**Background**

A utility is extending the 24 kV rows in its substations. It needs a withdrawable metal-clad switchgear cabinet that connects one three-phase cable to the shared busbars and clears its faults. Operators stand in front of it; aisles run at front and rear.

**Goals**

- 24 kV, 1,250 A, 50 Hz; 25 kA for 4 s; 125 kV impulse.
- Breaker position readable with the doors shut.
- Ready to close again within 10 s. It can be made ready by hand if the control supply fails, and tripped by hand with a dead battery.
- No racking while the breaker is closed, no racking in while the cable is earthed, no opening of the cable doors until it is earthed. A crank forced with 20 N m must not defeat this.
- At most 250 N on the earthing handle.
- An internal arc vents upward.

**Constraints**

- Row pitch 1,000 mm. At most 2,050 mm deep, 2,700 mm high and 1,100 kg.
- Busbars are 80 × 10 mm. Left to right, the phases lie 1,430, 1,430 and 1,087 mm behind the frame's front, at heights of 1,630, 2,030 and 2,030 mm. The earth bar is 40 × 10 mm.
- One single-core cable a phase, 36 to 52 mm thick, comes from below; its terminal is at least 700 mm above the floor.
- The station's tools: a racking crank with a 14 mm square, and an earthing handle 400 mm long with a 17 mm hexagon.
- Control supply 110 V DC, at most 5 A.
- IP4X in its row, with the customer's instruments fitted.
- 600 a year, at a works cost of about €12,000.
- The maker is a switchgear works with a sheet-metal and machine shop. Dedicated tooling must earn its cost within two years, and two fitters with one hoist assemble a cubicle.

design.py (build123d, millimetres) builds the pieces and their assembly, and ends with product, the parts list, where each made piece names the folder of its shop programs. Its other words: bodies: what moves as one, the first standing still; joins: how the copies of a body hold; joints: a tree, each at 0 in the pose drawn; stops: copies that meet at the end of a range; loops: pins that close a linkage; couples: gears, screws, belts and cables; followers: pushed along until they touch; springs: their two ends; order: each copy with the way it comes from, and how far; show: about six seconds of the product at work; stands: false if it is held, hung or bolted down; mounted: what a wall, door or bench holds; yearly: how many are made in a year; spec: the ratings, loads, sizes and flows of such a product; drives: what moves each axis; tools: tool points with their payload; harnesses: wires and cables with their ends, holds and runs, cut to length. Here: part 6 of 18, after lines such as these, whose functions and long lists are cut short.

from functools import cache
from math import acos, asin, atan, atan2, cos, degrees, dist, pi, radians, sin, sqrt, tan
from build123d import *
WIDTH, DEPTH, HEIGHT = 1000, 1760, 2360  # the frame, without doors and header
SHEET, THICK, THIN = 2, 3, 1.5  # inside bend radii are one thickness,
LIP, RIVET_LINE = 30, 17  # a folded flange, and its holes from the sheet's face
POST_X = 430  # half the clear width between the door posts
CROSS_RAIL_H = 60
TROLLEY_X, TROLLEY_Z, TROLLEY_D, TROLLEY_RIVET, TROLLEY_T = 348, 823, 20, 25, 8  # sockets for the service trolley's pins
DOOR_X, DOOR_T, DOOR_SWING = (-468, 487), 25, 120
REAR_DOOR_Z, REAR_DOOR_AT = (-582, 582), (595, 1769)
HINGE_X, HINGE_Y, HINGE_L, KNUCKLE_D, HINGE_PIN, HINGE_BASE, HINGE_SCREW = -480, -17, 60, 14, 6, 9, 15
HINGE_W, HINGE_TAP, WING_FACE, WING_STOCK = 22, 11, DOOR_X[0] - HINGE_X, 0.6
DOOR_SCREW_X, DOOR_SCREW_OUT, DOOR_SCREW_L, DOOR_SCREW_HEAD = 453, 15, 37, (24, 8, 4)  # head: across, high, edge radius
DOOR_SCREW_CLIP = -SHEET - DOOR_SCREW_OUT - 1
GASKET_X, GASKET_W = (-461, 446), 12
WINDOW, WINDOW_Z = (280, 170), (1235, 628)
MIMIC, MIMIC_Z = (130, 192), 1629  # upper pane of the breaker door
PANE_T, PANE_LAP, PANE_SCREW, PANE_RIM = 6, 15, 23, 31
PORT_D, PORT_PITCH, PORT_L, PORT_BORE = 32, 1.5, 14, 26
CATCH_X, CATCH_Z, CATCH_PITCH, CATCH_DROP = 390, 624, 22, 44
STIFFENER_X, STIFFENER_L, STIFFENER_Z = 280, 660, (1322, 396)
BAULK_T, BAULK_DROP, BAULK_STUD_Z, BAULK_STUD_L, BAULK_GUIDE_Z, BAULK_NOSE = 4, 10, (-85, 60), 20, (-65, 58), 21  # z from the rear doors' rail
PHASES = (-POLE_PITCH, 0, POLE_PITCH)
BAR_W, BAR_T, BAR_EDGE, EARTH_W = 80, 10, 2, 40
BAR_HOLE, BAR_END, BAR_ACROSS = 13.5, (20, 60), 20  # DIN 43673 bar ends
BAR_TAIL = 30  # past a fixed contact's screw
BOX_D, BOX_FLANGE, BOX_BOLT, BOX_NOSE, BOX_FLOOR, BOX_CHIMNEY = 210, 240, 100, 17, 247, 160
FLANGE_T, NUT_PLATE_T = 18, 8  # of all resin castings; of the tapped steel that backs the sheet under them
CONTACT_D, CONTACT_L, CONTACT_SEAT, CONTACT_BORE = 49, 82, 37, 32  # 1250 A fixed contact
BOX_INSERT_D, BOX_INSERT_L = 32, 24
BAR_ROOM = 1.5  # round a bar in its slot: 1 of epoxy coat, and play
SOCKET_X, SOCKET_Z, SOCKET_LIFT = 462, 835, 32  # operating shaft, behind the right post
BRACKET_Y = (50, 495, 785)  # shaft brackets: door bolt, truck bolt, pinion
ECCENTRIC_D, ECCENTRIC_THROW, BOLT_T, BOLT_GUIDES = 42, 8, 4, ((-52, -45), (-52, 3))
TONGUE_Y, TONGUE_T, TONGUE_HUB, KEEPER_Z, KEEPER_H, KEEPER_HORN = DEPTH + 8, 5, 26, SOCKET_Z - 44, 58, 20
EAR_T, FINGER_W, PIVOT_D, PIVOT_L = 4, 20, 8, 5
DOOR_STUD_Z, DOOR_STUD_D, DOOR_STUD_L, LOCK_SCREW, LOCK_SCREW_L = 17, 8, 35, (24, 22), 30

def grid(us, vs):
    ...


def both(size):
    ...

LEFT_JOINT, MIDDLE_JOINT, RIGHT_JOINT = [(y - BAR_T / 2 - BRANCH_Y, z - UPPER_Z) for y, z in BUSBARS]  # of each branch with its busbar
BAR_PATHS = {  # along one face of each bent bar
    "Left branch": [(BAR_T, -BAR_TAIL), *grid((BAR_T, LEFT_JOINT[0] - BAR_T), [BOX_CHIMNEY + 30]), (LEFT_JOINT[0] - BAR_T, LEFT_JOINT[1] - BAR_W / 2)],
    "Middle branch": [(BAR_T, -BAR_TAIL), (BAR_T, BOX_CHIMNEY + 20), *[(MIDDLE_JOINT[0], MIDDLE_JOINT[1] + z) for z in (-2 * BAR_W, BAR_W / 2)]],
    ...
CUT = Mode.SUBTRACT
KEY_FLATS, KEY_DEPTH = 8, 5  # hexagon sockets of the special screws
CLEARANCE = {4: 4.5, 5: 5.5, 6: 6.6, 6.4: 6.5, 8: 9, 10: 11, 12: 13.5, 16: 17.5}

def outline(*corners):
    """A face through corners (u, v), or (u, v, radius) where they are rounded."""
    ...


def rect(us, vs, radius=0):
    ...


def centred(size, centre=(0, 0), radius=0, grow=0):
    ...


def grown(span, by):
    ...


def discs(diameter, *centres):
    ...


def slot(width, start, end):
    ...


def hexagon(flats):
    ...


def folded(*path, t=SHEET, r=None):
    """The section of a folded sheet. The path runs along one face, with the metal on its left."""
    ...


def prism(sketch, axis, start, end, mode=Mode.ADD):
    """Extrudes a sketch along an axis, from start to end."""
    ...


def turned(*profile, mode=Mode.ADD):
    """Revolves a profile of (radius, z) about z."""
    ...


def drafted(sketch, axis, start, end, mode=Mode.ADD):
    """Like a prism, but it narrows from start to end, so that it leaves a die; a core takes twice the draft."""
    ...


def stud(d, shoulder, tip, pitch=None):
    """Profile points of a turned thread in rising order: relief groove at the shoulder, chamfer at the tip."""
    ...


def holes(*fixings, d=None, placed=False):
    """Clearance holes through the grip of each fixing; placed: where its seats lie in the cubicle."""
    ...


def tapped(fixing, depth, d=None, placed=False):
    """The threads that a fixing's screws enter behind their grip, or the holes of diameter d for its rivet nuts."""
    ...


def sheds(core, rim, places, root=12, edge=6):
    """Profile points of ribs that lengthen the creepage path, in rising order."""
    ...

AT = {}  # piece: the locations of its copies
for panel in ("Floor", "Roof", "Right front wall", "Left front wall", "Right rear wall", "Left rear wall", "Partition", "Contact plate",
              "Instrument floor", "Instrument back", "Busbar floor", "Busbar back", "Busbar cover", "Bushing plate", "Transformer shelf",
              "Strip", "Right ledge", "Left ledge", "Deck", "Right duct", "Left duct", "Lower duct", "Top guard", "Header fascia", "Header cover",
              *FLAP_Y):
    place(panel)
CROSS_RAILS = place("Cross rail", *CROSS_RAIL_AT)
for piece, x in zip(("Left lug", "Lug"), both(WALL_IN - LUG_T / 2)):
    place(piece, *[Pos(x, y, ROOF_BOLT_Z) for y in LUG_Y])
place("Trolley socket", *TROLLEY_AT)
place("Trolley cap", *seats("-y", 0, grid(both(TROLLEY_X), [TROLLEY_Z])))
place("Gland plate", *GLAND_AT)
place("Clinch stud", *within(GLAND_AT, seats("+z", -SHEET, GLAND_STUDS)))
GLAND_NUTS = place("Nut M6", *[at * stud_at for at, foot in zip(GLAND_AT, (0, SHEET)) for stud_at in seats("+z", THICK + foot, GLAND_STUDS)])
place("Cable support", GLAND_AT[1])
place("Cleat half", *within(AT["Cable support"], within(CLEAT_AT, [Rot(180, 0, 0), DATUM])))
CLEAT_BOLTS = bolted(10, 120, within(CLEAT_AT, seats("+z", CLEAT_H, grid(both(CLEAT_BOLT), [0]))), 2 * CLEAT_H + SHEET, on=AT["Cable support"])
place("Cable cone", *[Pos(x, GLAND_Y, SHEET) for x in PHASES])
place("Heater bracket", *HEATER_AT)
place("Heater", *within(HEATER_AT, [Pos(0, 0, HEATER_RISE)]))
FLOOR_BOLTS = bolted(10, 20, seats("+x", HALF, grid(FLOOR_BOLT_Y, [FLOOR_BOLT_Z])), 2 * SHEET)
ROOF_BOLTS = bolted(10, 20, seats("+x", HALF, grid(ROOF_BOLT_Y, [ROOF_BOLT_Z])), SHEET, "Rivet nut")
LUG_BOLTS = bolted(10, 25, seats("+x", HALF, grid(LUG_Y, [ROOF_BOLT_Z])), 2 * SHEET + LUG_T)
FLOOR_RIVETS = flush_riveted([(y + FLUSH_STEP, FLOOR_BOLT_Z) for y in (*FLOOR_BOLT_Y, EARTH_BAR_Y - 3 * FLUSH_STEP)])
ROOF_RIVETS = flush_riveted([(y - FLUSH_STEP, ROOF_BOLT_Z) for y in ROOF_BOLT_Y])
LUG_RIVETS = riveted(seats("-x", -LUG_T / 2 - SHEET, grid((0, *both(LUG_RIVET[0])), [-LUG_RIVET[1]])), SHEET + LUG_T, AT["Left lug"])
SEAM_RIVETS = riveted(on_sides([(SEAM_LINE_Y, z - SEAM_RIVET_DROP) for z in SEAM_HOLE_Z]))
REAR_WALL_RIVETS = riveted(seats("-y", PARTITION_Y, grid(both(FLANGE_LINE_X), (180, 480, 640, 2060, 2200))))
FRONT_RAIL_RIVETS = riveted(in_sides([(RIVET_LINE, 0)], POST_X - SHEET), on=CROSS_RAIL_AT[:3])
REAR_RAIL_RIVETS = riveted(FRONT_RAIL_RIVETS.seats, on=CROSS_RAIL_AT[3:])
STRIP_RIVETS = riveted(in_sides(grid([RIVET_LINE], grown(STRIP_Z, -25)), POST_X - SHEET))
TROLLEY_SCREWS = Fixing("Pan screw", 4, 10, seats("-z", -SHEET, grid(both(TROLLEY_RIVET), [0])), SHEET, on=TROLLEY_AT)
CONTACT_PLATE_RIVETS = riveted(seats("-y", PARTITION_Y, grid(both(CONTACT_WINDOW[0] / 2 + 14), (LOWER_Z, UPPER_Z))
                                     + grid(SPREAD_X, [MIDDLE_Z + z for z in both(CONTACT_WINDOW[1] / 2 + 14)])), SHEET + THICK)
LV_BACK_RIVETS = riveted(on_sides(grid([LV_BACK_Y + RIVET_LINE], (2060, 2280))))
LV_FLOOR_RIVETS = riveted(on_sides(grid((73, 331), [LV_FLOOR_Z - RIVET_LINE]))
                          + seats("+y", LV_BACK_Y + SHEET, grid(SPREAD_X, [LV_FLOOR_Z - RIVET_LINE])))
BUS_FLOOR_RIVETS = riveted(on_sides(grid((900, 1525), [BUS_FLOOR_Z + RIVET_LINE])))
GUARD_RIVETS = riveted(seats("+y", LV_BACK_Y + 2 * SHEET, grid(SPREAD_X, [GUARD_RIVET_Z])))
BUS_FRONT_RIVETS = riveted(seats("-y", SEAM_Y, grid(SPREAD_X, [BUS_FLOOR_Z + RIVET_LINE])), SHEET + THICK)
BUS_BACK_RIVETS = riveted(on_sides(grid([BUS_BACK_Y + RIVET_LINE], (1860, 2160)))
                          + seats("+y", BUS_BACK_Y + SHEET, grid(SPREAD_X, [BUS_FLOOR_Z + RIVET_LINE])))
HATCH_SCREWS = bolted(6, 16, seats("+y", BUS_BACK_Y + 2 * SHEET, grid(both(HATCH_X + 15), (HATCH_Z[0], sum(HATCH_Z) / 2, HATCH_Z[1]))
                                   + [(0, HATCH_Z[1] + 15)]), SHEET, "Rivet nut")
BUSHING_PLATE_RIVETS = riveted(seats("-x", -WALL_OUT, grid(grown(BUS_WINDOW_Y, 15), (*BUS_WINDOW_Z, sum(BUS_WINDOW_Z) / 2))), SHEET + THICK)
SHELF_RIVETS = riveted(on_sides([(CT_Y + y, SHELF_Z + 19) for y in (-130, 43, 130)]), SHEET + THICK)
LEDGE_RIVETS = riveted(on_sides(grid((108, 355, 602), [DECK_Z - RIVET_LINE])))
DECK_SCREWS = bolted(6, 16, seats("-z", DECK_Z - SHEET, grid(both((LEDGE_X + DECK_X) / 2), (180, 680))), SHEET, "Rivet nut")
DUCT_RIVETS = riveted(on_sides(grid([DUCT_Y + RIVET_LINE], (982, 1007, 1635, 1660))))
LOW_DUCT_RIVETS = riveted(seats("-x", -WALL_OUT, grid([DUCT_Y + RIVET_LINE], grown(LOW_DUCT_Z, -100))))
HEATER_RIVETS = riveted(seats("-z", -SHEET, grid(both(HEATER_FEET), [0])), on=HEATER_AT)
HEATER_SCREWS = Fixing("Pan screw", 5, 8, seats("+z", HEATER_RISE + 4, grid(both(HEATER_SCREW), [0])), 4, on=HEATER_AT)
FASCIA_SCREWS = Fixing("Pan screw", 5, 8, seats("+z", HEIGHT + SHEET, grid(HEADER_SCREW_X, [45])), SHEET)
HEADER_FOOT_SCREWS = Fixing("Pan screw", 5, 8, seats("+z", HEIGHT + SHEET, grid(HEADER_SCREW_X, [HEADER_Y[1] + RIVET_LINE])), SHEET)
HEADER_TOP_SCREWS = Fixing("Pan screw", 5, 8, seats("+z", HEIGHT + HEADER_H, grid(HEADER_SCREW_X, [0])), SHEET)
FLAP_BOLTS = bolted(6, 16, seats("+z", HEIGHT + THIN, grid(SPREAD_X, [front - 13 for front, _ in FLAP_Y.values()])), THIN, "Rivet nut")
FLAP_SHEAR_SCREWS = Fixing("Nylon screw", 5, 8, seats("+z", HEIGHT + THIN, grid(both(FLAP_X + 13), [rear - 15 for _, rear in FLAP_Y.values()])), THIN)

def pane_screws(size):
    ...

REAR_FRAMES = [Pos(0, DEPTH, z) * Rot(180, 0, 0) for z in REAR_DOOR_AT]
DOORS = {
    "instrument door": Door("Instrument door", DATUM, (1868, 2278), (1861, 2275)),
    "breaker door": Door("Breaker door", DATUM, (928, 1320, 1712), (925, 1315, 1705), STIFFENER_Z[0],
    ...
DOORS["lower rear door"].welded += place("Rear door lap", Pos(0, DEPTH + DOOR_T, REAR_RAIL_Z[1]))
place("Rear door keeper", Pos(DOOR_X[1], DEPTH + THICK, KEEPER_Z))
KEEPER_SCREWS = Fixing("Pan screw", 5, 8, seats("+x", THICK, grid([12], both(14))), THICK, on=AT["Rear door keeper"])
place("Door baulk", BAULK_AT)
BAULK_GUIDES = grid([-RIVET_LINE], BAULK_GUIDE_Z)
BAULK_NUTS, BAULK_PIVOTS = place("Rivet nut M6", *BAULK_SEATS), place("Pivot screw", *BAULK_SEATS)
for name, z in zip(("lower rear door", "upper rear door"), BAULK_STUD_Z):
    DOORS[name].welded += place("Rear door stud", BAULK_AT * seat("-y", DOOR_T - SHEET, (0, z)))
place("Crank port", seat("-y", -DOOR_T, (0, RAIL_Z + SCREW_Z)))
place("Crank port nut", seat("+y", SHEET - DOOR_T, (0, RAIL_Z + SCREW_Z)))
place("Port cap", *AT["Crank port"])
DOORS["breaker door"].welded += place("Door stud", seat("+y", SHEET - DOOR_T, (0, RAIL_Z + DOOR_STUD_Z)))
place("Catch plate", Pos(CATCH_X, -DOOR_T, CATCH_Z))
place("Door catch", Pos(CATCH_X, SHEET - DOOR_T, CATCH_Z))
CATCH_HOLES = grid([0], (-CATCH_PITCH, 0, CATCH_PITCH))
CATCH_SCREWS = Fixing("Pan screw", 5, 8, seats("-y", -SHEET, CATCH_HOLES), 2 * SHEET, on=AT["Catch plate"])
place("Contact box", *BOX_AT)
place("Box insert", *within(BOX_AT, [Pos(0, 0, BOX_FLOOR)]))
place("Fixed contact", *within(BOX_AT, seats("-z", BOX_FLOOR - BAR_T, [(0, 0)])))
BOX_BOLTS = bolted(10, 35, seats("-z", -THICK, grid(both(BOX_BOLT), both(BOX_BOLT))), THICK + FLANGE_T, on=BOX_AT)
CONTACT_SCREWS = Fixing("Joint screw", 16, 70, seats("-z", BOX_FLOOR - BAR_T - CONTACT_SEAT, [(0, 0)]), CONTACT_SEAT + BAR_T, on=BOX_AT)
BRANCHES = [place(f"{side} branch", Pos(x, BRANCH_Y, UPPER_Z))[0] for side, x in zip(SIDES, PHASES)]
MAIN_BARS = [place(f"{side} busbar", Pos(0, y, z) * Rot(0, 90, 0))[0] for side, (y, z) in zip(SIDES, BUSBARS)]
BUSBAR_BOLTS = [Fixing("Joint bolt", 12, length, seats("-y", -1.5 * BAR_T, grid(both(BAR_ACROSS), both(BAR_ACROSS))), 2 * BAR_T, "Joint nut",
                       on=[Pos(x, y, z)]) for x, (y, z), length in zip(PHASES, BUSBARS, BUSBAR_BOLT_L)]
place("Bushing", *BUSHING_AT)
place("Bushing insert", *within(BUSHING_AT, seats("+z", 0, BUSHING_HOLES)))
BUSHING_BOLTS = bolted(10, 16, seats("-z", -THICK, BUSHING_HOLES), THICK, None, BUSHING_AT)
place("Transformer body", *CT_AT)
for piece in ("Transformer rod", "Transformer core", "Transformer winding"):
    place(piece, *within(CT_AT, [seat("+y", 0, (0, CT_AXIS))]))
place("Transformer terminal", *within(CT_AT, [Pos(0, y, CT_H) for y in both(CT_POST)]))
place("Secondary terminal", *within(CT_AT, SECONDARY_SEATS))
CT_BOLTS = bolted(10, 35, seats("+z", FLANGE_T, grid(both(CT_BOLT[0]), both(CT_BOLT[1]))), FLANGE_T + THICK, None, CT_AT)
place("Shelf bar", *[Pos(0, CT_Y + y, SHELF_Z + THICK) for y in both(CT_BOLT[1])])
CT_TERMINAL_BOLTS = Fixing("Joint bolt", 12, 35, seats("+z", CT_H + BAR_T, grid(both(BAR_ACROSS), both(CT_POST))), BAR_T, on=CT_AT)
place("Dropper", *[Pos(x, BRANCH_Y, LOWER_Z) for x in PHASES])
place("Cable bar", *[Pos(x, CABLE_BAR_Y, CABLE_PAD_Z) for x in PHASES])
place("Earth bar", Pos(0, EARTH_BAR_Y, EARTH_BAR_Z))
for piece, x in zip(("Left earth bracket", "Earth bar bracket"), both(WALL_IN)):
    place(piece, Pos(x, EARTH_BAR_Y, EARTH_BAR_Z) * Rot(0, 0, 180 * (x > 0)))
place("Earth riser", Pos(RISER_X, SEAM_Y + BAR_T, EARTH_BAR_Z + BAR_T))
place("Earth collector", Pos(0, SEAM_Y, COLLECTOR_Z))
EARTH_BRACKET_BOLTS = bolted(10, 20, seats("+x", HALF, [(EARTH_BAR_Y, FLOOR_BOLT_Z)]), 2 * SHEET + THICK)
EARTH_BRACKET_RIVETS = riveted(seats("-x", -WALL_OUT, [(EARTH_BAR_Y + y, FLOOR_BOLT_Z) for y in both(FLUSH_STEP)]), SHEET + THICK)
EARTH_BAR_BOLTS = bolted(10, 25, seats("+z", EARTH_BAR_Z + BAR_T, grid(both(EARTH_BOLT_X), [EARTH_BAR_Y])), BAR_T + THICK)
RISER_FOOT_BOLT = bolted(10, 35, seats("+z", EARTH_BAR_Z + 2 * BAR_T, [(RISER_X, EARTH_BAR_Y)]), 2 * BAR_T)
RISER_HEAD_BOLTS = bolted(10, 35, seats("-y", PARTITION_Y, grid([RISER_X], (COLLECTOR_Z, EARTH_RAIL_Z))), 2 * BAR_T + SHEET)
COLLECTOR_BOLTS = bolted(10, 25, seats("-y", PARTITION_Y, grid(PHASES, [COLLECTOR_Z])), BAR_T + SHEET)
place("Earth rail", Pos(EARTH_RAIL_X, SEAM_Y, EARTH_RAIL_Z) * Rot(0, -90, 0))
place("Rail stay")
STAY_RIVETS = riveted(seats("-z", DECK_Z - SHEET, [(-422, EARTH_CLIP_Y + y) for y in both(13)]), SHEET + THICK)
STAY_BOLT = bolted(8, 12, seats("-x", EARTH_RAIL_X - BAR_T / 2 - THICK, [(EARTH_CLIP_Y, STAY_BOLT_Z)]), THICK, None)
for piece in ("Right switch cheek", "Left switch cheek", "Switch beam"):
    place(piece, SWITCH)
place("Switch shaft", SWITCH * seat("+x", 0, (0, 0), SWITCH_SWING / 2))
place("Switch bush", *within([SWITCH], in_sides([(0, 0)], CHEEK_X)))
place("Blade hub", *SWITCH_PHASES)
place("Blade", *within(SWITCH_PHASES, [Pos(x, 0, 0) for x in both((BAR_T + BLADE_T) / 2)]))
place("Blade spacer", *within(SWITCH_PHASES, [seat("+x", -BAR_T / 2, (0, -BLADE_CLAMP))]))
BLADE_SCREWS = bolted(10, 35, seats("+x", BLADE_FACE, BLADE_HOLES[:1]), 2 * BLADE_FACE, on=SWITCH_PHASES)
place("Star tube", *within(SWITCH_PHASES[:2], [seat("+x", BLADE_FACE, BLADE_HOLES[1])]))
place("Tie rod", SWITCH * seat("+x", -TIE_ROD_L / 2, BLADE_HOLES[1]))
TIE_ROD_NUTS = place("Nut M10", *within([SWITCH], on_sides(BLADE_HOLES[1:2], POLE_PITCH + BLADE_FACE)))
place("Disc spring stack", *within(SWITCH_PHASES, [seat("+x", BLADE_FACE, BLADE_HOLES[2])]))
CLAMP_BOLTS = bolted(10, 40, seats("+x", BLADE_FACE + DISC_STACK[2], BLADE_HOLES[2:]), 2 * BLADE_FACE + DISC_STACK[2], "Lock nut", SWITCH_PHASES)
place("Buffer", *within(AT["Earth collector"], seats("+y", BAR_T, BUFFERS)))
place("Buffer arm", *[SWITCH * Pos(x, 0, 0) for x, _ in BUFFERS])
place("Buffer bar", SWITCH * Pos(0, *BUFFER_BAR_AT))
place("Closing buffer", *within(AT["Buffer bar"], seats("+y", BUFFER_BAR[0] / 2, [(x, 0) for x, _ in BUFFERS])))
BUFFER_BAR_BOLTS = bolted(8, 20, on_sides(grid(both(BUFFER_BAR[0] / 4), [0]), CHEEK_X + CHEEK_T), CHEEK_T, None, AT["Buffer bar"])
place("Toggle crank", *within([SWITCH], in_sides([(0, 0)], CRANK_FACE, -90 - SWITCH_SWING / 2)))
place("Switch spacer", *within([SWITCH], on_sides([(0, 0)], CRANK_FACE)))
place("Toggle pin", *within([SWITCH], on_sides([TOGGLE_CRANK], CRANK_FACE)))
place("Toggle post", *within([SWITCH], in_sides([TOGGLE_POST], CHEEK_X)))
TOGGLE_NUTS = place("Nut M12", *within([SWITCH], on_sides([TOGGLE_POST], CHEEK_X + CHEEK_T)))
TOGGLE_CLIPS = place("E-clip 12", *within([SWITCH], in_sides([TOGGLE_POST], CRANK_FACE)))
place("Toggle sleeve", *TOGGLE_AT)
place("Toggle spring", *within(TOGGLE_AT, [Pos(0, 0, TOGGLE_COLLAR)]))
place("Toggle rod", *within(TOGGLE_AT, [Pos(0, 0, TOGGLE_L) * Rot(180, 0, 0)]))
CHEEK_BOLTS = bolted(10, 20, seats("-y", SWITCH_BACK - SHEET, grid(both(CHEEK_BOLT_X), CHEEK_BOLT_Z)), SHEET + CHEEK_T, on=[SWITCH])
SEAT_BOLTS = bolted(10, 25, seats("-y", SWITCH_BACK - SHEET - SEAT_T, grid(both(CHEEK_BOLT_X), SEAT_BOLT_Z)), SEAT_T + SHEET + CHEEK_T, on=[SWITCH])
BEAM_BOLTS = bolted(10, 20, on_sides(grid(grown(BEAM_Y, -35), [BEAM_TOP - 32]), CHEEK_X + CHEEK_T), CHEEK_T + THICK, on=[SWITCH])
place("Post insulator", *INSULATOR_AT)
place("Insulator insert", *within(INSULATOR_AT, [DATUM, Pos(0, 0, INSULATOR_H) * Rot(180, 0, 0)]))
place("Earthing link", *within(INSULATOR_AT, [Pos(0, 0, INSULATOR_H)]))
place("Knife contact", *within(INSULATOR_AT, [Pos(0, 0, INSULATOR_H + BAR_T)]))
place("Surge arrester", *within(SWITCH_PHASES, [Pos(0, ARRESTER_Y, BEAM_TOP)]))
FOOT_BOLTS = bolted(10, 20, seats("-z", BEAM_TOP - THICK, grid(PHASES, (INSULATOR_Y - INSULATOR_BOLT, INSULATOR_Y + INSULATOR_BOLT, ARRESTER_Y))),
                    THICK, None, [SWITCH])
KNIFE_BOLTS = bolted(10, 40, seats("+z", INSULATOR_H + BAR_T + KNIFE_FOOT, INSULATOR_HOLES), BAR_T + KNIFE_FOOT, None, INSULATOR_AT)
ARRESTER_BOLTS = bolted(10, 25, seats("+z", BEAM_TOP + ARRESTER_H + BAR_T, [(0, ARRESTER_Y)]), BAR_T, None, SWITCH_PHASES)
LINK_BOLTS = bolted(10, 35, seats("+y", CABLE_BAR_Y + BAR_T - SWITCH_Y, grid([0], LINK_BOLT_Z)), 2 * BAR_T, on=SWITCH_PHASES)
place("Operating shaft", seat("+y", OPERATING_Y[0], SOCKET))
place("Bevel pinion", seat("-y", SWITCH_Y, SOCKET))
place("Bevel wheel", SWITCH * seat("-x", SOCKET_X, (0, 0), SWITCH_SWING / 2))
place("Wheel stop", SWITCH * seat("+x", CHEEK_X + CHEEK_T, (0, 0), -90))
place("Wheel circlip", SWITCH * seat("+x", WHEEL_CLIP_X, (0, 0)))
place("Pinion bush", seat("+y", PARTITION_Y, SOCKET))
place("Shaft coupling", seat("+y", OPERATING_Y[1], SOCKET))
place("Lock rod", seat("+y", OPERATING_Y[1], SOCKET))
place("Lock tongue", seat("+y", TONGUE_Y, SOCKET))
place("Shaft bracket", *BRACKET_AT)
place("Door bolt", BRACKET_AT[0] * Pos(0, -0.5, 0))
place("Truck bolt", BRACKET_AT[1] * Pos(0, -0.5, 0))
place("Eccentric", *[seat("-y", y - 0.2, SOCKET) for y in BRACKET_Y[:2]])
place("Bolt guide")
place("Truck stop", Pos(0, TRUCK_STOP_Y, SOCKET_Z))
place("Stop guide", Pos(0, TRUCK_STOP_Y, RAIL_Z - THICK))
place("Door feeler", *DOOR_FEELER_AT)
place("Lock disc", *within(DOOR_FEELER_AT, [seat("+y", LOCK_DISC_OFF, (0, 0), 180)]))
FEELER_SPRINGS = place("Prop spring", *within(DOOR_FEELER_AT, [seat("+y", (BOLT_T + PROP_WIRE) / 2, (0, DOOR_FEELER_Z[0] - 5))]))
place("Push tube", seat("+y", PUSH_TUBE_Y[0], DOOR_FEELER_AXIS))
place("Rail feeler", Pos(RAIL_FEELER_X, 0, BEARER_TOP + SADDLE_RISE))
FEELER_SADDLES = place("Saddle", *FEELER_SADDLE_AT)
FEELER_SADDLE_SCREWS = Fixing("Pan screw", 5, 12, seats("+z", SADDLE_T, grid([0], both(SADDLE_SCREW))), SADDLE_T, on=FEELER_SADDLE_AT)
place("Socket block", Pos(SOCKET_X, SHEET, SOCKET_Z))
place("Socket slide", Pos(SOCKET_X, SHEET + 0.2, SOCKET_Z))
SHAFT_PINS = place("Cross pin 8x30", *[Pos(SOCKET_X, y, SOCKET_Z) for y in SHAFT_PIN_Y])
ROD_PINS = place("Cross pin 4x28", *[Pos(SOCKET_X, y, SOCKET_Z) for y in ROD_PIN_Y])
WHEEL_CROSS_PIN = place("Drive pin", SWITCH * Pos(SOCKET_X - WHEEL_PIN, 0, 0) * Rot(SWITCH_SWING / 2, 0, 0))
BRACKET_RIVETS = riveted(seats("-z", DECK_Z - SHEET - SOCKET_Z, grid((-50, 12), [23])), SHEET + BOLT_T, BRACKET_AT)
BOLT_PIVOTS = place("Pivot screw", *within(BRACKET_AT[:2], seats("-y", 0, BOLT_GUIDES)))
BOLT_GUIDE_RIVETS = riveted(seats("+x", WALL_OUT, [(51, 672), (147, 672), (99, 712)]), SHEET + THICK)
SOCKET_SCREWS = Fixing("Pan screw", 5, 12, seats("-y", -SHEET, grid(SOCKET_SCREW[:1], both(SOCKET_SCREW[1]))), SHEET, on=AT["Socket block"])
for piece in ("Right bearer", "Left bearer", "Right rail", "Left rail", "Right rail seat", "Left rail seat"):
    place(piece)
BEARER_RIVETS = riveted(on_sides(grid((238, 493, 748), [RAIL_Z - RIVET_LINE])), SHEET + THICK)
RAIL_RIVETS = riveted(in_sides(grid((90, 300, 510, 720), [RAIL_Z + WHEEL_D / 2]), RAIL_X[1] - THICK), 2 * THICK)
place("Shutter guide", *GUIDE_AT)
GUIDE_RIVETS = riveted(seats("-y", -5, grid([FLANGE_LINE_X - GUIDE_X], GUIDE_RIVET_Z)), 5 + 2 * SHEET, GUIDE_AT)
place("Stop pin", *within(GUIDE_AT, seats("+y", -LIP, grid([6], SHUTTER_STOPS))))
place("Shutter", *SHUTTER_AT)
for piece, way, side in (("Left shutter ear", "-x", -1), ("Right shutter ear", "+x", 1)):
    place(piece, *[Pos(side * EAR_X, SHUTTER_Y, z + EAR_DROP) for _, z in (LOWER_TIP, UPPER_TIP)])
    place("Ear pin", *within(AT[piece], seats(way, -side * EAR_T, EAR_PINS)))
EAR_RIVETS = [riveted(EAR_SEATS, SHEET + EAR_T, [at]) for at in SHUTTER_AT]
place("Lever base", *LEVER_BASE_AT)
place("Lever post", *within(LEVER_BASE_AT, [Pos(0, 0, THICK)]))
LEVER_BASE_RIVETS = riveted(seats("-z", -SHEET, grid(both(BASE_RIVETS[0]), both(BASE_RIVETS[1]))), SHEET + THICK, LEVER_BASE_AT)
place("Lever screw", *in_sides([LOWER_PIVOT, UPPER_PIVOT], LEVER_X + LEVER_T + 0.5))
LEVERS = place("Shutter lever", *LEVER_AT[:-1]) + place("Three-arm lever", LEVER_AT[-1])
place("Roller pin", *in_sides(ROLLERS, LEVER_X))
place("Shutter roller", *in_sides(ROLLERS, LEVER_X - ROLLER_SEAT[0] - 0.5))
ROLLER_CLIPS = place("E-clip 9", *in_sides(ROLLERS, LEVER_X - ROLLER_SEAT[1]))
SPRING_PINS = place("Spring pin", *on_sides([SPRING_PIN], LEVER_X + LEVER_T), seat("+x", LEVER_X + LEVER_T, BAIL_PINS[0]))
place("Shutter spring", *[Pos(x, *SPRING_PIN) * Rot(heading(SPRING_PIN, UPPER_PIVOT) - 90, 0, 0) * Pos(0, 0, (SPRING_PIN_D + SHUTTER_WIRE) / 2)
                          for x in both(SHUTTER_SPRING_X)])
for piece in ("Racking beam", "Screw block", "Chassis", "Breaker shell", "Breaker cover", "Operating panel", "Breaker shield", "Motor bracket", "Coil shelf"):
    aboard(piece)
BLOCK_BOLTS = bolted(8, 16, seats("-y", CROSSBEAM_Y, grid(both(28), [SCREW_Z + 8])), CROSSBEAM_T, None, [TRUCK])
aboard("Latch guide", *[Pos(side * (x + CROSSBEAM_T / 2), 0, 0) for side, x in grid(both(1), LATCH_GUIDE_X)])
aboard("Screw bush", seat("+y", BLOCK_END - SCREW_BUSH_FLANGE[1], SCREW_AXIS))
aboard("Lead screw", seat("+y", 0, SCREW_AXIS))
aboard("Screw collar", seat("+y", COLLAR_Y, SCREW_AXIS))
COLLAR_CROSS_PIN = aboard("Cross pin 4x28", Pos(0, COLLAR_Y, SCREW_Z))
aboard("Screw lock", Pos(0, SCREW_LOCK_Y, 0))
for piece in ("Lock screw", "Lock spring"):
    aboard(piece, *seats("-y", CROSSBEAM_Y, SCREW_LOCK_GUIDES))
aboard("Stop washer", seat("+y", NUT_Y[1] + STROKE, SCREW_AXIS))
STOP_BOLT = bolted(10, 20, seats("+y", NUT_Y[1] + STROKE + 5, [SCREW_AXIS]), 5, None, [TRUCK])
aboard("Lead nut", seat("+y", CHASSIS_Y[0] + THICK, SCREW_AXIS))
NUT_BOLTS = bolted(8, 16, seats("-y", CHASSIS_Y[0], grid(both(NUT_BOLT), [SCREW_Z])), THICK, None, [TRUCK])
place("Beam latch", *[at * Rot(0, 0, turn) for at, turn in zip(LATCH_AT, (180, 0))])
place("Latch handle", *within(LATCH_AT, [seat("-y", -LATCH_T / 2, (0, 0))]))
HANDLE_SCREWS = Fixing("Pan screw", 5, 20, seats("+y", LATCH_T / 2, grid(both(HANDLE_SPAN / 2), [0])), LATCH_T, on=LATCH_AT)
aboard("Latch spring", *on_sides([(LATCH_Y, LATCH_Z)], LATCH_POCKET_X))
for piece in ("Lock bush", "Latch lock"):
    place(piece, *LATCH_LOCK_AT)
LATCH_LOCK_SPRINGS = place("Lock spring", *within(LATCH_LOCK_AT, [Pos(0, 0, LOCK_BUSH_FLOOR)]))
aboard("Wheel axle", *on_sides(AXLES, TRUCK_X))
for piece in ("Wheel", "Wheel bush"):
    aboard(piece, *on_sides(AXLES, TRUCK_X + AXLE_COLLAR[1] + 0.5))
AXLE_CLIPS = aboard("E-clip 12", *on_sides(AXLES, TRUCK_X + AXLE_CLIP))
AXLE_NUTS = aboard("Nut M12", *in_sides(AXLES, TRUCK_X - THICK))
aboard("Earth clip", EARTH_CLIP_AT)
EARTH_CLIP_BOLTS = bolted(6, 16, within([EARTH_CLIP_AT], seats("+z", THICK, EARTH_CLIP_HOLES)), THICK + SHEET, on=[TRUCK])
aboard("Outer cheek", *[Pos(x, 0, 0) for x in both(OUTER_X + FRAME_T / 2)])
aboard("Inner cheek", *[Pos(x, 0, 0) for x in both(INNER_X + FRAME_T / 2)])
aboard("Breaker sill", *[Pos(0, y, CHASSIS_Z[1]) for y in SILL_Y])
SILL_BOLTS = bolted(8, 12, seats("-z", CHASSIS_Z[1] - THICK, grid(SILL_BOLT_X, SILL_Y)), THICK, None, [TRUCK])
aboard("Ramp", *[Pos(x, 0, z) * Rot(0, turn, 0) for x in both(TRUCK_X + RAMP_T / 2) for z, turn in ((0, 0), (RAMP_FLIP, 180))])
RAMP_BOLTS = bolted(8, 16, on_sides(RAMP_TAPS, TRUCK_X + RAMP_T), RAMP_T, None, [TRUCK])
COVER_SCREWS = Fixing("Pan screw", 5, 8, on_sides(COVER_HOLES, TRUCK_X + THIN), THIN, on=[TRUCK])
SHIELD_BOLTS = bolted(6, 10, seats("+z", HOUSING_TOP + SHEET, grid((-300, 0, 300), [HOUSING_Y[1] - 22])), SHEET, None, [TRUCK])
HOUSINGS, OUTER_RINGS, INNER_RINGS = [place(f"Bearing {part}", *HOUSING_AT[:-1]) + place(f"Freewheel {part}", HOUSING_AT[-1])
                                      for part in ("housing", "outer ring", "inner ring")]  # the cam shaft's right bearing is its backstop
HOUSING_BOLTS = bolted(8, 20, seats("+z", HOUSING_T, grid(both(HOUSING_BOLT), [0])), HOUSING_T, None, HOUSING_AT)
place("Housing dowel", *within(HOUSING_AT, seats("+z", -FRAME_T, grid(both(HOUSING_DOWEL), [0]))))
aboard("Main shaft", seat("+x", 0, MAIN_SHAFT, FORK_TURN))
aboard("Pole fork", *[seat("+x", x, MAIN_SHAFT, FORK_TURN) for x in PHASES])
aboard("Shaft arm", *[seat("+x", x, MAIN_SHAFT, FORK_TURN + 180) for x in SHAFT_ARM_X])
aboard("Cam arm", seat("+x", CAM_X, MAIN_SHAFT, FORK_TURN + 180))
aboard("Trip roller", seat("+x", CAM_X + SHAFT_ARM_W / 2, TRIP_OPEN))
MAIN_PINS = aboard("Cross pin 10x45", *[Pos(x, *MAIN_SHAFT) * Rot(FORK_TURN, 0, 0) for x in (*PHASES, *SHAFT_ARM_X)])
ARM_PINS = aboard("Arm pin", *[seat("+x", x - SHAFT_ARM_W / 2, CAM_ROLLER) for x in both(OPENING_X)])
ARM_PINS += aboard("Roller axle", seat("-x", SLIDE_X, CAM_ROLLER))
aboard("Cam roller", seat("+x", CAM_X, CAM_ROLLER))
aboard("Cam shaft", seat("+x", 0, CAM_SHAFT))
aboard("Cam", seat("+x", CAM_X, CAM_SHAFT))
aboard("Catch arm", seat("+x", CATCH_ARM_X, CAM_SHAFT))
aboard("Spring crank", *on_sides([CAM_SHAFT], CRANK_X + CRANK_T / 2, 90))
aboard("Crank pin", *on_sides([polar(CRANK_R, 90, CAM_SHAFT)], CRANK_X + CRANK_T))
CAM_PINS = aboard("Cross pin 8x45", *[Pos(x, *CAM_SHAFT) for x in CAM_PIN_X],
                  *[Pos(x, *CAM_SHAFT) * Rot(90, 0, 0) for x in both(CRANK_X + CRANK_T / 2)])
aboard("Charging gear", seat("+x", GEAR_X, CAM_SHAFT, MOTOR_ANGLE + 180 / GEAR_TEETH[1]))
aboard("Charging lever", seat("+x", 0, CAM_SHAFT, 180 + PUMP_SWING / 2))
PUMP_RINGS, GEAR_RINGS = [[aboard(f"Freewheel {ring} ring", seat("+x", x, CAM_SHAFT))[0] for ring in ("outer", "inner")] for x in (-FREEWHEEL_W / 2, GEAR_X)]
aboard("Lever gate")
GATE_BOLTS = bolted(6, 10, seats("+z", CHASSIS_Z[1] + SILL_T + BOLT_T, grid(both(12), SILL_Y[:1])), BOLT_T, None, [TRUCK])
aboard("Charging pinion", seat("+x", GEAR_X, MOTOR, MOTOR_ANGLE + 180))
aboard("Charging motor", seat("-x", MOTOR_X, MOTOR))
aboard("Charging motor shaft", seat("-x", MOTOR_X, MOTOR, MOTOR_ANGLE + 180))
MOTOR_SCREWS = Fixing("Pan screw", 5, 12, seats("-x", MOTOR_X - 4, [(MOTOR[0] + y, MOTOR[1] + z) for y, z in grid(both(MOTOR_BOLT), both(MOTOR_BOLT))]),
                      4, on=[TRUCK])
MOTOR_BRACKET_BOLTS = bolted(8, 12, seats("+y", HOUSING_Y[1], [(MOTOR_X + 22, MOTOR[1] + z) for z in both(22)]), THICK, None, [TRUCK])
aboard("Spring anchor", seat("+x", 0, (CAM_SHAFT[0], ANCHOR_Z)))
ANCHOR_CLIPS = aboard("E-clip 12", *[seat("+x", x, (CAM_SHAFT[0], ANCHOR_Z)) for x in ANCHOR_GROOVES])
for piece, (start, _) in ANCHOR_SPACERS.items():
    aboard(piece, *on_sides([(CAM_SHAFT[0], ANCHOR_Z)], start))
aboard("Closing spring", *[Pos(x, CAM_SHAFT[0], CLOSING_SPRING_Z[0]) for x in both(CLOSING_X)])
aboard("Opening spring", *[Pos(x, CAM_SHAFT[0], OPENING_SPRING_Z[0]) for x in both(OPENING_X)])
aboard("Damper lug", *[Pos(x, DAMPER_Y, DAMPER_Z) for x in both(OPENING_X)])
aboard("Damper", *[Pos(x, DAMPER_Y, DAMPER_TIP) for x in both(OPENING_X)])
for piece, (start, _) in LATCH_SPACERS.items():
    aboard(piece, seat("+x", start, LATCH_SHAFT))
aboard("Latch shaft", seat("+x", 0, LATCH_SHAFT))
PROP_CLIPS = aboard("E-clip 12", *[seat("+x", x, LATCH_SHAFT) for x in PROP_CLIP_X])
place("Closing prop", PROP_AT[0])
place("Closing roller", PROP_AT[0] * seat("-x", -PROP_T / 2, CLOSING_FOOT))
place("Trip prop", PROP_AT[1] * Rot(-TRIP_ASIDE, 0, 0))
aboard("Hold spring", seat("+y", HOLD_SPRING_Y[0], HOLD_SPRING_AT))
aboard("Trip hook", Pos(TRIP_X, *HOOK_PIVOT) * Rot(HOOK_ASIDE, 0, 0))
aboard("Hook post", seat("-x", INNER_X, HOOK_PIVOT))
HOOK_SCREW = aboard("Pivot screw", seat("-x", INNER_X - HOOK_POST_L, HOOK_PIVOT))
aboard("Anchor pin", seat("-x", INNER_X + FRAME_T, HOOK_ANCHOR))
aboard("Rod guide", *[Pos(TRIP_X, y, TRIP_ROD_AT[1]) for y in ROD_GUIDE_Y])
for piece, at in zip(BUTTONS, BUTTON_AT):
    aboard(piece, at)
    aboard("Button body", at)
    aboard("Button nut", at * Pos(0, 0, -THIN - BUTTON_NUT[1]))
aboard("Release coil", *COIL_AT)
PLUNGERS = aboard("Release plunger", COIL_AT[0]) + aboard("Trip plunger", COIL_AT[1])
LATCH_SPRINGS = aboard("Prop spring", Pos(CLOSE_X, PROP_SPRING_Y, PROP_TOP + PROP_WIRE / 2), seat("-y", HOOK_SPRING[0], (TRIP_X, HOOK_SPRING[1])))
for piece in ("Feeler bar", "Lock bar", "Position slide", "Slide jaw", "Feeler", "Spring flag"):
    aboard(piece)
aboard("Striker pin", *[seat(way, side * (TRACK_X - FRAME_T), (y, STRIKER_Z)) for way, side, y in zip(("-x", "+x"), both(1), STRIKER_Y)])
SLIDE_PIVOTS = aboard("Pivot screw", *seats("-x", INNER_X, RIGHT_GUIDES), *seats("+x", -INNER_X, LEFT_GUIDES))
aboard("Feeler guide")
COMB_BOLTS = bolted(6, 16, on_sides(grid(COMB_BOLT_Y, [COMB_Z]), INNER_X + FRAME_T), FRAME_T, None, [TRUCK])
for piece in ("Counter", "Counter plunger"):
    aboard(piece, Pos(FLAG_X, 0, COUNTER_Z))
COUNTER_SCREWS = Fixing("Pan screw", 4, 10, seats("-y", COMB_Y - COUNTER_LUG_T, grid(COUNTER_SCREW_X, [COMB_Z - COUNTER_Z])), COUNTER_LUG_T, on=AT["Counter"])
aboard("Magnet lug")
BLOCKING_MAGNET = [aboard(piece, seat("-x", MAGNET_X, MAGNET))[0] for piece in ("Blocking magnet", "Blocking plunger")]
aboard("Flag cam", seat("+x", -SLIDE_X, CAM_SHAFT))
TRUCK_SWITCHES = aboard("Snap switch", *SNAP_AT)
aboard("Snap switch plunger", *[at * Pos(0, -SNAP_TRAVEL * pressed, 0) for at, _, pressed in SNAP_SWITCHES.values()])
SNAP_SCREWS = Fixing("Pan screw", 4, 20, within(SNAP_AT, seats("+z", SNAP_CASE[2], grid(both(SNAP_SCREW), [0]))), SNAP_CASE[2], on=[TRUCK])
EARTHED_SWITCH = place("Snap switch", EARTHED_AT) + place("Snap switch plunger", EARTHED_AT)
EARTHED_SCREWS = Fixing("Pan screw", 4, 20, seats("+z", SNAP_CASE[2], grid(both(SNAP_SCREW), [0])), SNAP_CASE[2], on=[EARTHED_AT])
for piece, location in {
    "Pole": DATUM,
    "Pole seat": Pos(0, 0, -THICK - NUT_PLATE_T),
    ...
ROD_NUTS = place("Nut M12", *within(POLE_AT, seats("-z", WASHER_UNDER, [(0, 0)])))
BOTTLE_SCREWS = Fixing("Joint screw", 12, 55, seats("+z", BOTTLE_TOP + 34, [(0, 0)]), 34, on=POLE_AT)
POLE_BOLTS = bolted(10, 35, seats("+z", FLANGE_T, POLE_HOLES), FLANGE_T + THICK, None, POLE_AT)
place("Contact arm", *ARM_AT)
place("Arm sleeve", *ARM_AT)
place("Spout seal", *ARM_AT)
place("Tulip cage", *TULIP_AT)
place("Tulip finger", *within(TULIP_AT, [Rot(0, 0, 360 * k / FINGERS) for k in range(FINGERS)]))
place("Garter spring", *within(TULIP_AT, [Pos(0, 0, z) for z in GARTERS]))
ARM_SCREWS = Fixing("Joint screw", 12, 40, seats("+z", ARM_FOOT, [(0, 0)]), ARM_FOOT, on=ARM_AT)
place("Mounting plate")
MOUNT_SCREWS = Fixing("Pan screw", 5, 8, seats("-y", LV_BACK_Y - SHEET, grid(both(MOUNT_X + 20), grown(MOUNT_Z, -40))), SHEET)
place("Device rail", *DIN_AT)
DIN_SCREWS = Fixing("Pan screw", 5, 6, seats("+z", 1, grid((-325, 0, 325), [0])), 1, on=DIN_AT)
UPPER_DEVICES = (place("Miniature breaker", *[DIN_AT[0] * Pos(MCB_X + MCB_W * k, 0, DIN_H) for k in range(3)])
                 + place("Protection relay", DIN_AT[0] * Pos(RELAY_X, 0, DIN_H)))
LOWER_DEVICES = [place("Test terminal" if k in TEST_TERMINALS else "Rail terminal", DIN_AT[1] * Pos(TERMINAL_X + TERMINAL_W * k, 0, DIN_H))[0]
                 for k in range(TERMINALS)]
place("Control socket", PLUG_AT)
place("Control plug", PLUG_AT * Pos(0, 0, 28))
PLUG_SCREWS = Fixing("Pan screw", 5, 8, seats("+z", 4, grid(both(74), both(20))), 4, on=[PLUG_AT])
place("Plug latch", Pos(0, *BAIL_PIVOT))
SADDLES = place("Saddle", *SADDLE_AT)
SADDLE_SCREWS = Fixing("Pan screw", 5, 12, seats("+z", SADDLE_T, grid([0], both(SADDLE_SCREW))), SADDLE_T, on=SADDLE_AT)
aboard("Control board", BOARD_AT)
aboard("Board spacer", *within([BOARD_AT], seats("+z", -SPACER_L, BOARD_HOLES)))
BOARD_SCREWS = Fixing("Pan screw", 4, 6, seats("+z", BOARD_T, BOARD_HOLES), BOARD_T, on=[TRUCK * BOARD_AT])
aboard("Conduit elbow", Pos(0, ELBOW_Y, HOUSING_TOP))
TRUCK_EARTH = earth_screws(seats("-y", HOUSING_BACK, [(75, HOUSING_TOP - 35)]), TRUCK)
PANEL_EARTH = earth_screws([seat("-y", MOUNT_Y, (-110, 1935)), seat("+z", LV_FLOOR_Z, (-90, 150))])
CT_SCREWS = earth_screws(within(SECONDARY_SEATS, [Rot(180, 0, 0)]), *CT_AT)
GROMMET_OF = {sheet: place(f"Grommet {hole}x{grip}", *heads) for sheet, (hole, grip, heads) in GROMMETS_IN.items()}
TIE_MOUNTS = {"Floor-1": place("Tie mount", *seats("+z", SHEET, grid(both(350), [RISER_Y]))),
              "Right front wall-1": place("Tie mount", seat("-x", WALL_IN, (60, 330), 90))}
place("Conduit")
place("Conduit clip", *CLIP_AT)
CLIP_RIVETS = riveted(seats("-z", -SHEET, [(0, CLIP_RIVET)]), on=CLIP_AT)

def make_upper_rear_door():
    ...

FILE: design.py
def make_lower_rear_door():
    keeper = REAR_DOOR_AT[0] - KEEPER_Z
    with BuildPart() as door:
        add(make_upper_rear_door())
        prism(rect((-3 * THICK, 0), grown((keeper - KEEPER_HORN, keeper), KEEPER_H / 2 + 0.3)), "x", DOOR_X[1] - SHEET, DOOR_X[1], CUT)
        with Locations(REAR_FRAMES[0].inverse() * AT["Rear door keeper"][0]):
            tapped(KEEPER_SCREWS, SHEET)
    return door.part


def gasket(heights):
    """As the door screws squeeze it, by a good quarter."""
    outer = grown(heights, -2 * SHEET)
    with BuildPart() as seal:
        prism(rect(GASKET_X, outer), "y", SHEET - DOOR_T, 0)
        prism(rect(grown(GASKET_X, -GASKET_W), grown(outer, -GASKET_W)), "y", SHEET - DOOR_T, 0, CUT)
    return seal.part


def make_door_stiffener():
    """A hat section, spot-welded along both brims."""
    with BuildPart() as hat:
        prism(folded((-45, 0), (-23, 0), (-23, 18), (23, 18), (23, 0), (45, 0)), "z", *both(STIFFENER_L / 2))
    return hat.part


def make_rear_door_lap():
    """Laps the upper rear door, so that the lower one opens first and shuts last."""
    with BuildPart() as lap:
        prism(rect((0, POST_X), both(25), 3), "y", 0, SHEET)
    return lap.part


def make_door_baulk():
    """The shut upper rear door holds it up by a stud. While that door is open it drops before the lower door's stud and keeps that one 18 ajar,
    so the door feeler stays in and the earth stays on."""
    (low, high), nose, tip = [z + DOOR_STUD_D / 2 for z in BAULK_STUD_Z], BAULK_NOSE, DOOR_T - SHEET - BAULK_STUD_L
    throat, rail, top, faces = -LIP - 3, CROSS_RAIL_H / 2 + 3, high + BAULK_DROP + 14, both(BAULK_T / 2)
    with BuildPart() as baulk:
        prism(outline((throat - 18, low + 2, 8), (nose, low + 2, 0.5), (nose, low + 22, 3), (-2, -rail - 5, 3), (throat, -rail - 5, 3),
                      (throat, rail + BAULK_DROP, 3), (-2, rail + BAULK_DROP, 3), (-2, high, 2), (tip + 2, high), (nose, high + BAULK_DROP + 2, 1),
                      (nose, top, 3), (throat - 18, top, 8)), "x", *faces)
        for y, z in BAULK_GUIDES:
            prism(slot(PIVOT_D + 0.3, (y, z), (y, z + BAULK_DROP)), "x", *faces, CUT)
    return baulk.part


def make_rear_door_stud():
    with BuildPart() as pin:
        turned((0, 0), (6, 0), (6, 1), (DOOR_STUD_D / 2, 1), (DOOR_STUD_D / 2, BAULK_STUD_L, 0.5), (0, BAULK_STUD_L))
    return pin.part


def make_rear_door_keeper():
    """Reaches in through a notch in the door's edge, between the post and the lock tongue. Its horn holds the tongue until the blades are in."""
    axis = (SOCKET_X - DOOR_X[1], SOCKET_Z - KEEPER_Z)
    with BuildPart() as keeper:
        prism(folded((-37, 0), (THICK, 0), (THICK, 20), t=THICK), "z", *both(KEEPER_H / 2))
        prism(rect((axis[0] + 5, -THICK), (0, KEEPER_H / 2 + KEEPER_HORN)) - discs(TONGUE_HUB + 3, axis), "y", 0, THICK)
        holes(KEEPER_SCREWS)
    return keeper.part


def pane(size):
    with BuildPart() as glass:
        prism(centred(size, radius=5, grow=PANE_LAP), "z", 0, PANE_T)
    return glass.part


def pane_frame(size):
    with BuildPart() as frame:
        prism(centred(size, radius=8, grow=PANE_RIM), "z", 0, SHEET)
        prism(centred(size, radius=10, grow=2), "z", 0, SHEET, CUT)
        prism(discs(CLEARANCE[5], *pane_screws(size)), "z", 0, SHEET, CUT)
    return frame.part


def pane_surround(size):
    with BuildPart() as surround:
        prism(centred(size, radius=8, grow=PANE_RIM), "z", 0, PANE_T)
        prism(centred(size, radius=5, grow=PANE_LAP + 0.4), "z", 0, PANE_T, CUT)
        prism(discs(5, *pane_screws(size)), "z", 0, PANE_T, CUT)
    return surround.part


def make_window_surround():
    return pane_surround(WINDOW)


def make_mimic_surround():
    return pane_surround(MIMIC)


def make_window_pane():
    return pane(WINDOW)


def make_mimic_pane():
    return pane(MIMIC)


def make_window_frame():
    return pane_frame(WINDOW)


def make_mimic_frame():
    return pane_frame(MIMIC)


def hinge_base_casting():
    """Cored out from the post's side; two slides core the pin's hole."""
    post, third, wall = -HINGE_Y, HINGE_L / 6, 2
    with BuildPart() as base:
        for side in both(1):
            drafted(centred((KNUCKLE_D + 1, 2 * third - 0.3), (0, side * (2 * third - 0.25))), "y", post, -KNUCKLE_D / 2)
        fillet(base.edges().filter_by(Axis.Z).group_by(Axis.Y)[0], KNUCKLE_D / 2)
        drafted(centred((HINGE_W, HINGE_L), radius=2), "y", post, post - HINGE_BASE)
        drafted(centred((HINGE_W, HINGE_L), radius=1, grow=-wall), "y", post, post - HINGE_BASE + wall, CUT)
        for side in both(1):
            drafted(rect(both(5), sorted((side * (HINGE_SCREW + 5.5), side * (HINGE_L / 2 - 2.5))), 1), "y", post - HINGE_BASE + wall, 5, CUT)
            drafted(discs(10.5, (0, side * HINGE_SCREW)), "y", post - HINGE_BASE, post)
            drafted(discs(4.9, (0, side * HINGE_SCREW)), "y", post, HINGE_PIN / 2 + 1, CUT)
            drafted(discs(HINGE_PIN - 0.3), "z", side * HINGE_L / 2, side * (third + 2), CUT)
    return base.part


def make_hinge_base():
    """The two outer knuckles, on the door post; the pin is tight in them."""
    with BuildPart() as base:
        add(hinge_base_casting())
        Hole(HINGE_PIN / 2)
        prism(discs(6, *grid([0], both(HINGE_SCREW))), "y", -HINGE_Y - HINGE_TAP, -HINGE_Y, CUT)
    return base.part


def hinge_wing_casting():
    """With stock on the face that is milled for the door."""
    third, rise = HINGE_L / 6, -HINGE_Y - HINGE_BASE
    with BuildPart() as wing:
        for side in both(1):
            drafted(discs(KNUCKLE_D), "z", 0, side * third)
            drafted(rect((0, WING_FACE - 1), (-1.5, 2.5)), "z", 0, side * (third - 1))
            drafted(rect((WING_FACE - 4, WING_FACE + WING_STOCK), (-3.5, 7)), "z", 0, side * (HINGE_SCREW + 7))
            drafted(rect((-5.5, -1.5), (0, rise)).rotate(Axis.Z, DOOR_SWING), "z", 0, side * (third - 1))
            drafted(discs(HINGE_PIN - 0.2), "z", side * third, 0, CUT)
    return wing.part


def make_hinge_wing():
    """The middle knuckle, on the door. Its heel lands on the base when the door is wide open."""
    with BuildPart() as wing:
        add(hinge_wing_casting())
        prism(rect((WING_FACE, 2 * WING_FACE), both(KNUCKLE_D)), "z", *both(HINGE_L), CUT)
        Cylinder(HINGE_PIN / 2 + 0.05, HINGE_L, mode=CUT)
        prism(discs(5, *grid([2], both(HINGE_SCREW))), "x", 0, WING_FACE, CUT)
    return wing.part


def make_door_screw():
    """Captive M8 screw: its clip meets the door when the thread is free."""
    (head, high, edge), tip = DOOR_SCREW_HEAD, -DOOR_SCREW_L
    with BuildPart() as screw:
        turned((0, high), (head / 2, high, edge), (head / 2, 0), (4, 0), (4, tip + 1), (3, tip), (0, tip))
        prism(hexagon(KEY_FLATS), "z", high - KEY_DEPTH, high, CUT)
        clip_groove(7, DOOR_SCREW_CLIP)
    return screw.part


def make_crank_port():
    """Guides the racking crank onto the lead screw; M32 x 1.5 behind its rim."""
    bore = PORT_BORE / 2
    with BuildPart() as port:
        turned((bore, -PORT_L), *stud(PORT_D, 0, -PORT_L, PORT_PITCH), (20, 0), (20, 4, 2), (bore + 2, 4), (bore, 2))
    return port.part


def make_crank_port_nut():
    with BuildPart() as nut:
        prism(hexagon(36), "z", 0, 5)
        prism(discs(PORT_D), "z", 0, 5, CUT)
    return nut.part


def push_cap(bore, rim, start, face):
    """Fills a hole from start to the face that its rim lies on."""
    r = bore / 2
    with BuildPart() as cap:
        turned((0, face), (r - 2, face), (r - 2, start), (r, start), (r, face), (rim / 2, face), (rim / 2, face + 2), (0, face + 2))
    return cap.part


def make_port_cap():
    """Its rim stands past the crank port's, so that fingers can pull it out for racking."""
    return push_cap(PORT_BORE, 44, -6, 4)


def make_trolley_cap():
    return push_cap(TROLLEY_D, 26, -TROLLEY_T, 0)


def make_catch_plate():
    with BuildPart() as plate:
        prism(centred((22, 76), radius=4), "y", -SHEET, 0)
        holes(CATCH_SCREWS)
    return plate.part


def make_door_catch():
    """The door bolt drops through its eye while the cable is not earthed."""
    eye = BRACKET_Y[0] - PIVOT_L / 2 + DOOR_T - SHEET
    with BuildPart() as catch:
        prism(folded((0, 34), (0, -CATCH_DROP), (eye + 14, -CATCH_DROP), t=THICK), "x", -19, 19)
        prism(centred((24, BOLT_T + 3), (0, eye)), "z", -CATCH_DROP, THICK - CATCH_DROP, CUT)
        prism(discs(5, *CATCH_HOLES), "y", 0, THICK, CUT)
    return catch.part


# ================================================================ fixed main circuit: cast epoxy and copper
def resin_flange(size, bolt):
    prism(centred((size, size), radius=15), "z", 0, FLANGE_T)
    prism(discs(CLEARANCE[10], *grid(both(bolt), both(bolt))), "z", 0, FLANGE_T, CUT)


def make_contact_box():
    """A bell round the fixed contact. The inner skirt lengthens the creepage path; the bar leaves through the chimney."""
    mouth, back, bar = BOX_D / 2, BOX_FLOOR + BOX_INSERT_L + 10, BOX_FLOOR - BAR_T / 2
    with BuildPart() as box:
        turned((0, -BOX_NOSE), (mouth - 1, -BOX_NOSE, 3), (mouth, 0), *sheds(mouth, mouth + 13, (60, 95, 130)), (mouth, 150, 10), (68, 192, 10),
               (66, back, 12), (0, back))
        resin_flange(BOX_FLANGE, BOX_BOLT)
        prism(centred((BAR_W, BAR_T), (0, bar), 12, grow=13), "y", -BOX_CHIMNEY, 0)
        turned((0, -BOX_NOSE), (95, -BOX_NOSE), (92, 150, 12), (65, 150, 6), (63, 65, 3), (56, 65, 3), (54, BOX_FLOOR + BAR_ROOM),
               (0, BOX_FLOOR + BAR_ROOM), mode=CUT)
        prism(centred((BAR_W, BAR_T), (0, bar), grow=BAR_ROOM), "y", -BOX_CHIMNEY, 0, CUT)
        prism(hexagon(BOX_INSERT_D), "z", BOX_FLOOR, BOX_FLOOR + BOX_INSERT_L, CUT)
    return box.part


def make_box_insert():
    with BuildPart() as insert:
        prism(hexagon(BOX_INSERT_D), "z", 0, BOX_INSERT_L)
        prism(discs(16), "z", 0, BOX_INSERT_L, CUT)
    return insert.part


def make_fixed_contact():
    r, bore = CONTACT_D / 2, CLEARANCE[16] / 2
    with BuildPart() as contact:
        turned((bore, 0), (r, 0), (r, CONTACT_L, 6), (CONTACT_BORE / 2, CONTACT_L), (CONTACT_BORE / 2, CONTACT_SEAT), (bore, CONTACT_SEAT))
    return contact.part


def live_bar(*path):
    with BuildPart(mode=Mode.PRIVATE) as bar:
        prism(folded(*path, t=BAR_T), "x", *both(BAR_W / 2))
        rims = [edge for side in bar.faces().filter_by(Axis.X) for edge in side.edges()]
        fillet([edge for edge in rims if min(dist(tuple(edge @ 0.5)[1:], end) for end in (path[0], path[-1])) > BAR_T], BAR_EDGE)
    add(bar.part)


def box_bar(*path):
    """A bar whose first end lies under a fixed contact."""
    live_bar(*path)
    prism(discs(CLEARANCE[16]), "y", 0, BAR_T, CUT)


def joint_holes(y, z):
    prism(discs(BAR_HOLE, *grid(both(BAR_ACROSS), grown((z, z), BAR_ACROSS))), "y", y - BAR_T, y, CUT)


def make_left_branch():
    with BuildPart() as bar:
        box_bar(*BAR_PATHS["Left branch"])
        joint_holes(*LEFT_JOINT)
    return bar.part


def make_middle_branch():
    """Slants between the other two busbars."""
    with BuildPart() as bar:
        box_bar(*BAR_PATHS["Middle branch"])
        joint_holes(*MIDDLE_JOINT)
    return bar.part


def make_right_branch():
    with BuildPart() as bar:
        box_bar((BAR_T, -BAR_TAIL), (BAR_T, RIGHT_JOINT[1] + BAR_W / 2))
        joint_holes(*RIGHT_JOINT)
    return bar.part


def busbar(phase_x):
    """Along z, with a bar end 80 at each end. The left end is joggled, and laps the right end of the next cubicle's bar, hole on hole."""
    joints = {phase_x, PHASES[2], PHASES[2] - WIDTH}
    with BuildPart() as bar:
        live_bar(*BAR_PATHS["Busbar"])
        prism(discs(BAR_HOLE, *grid(both(BAR_ACROSS), [x + step for x in joints for step in both(BAR_ACROSS)])), "y", *both(2 * BAR_T), CUT)
    return bar.part


def make_left_busbar():
    return busbar(PHASES[0])


def make_middle_busbar():
    return busbar(PHASES[1])


def make_right_busbar():
    return busbar(PHASES[2])
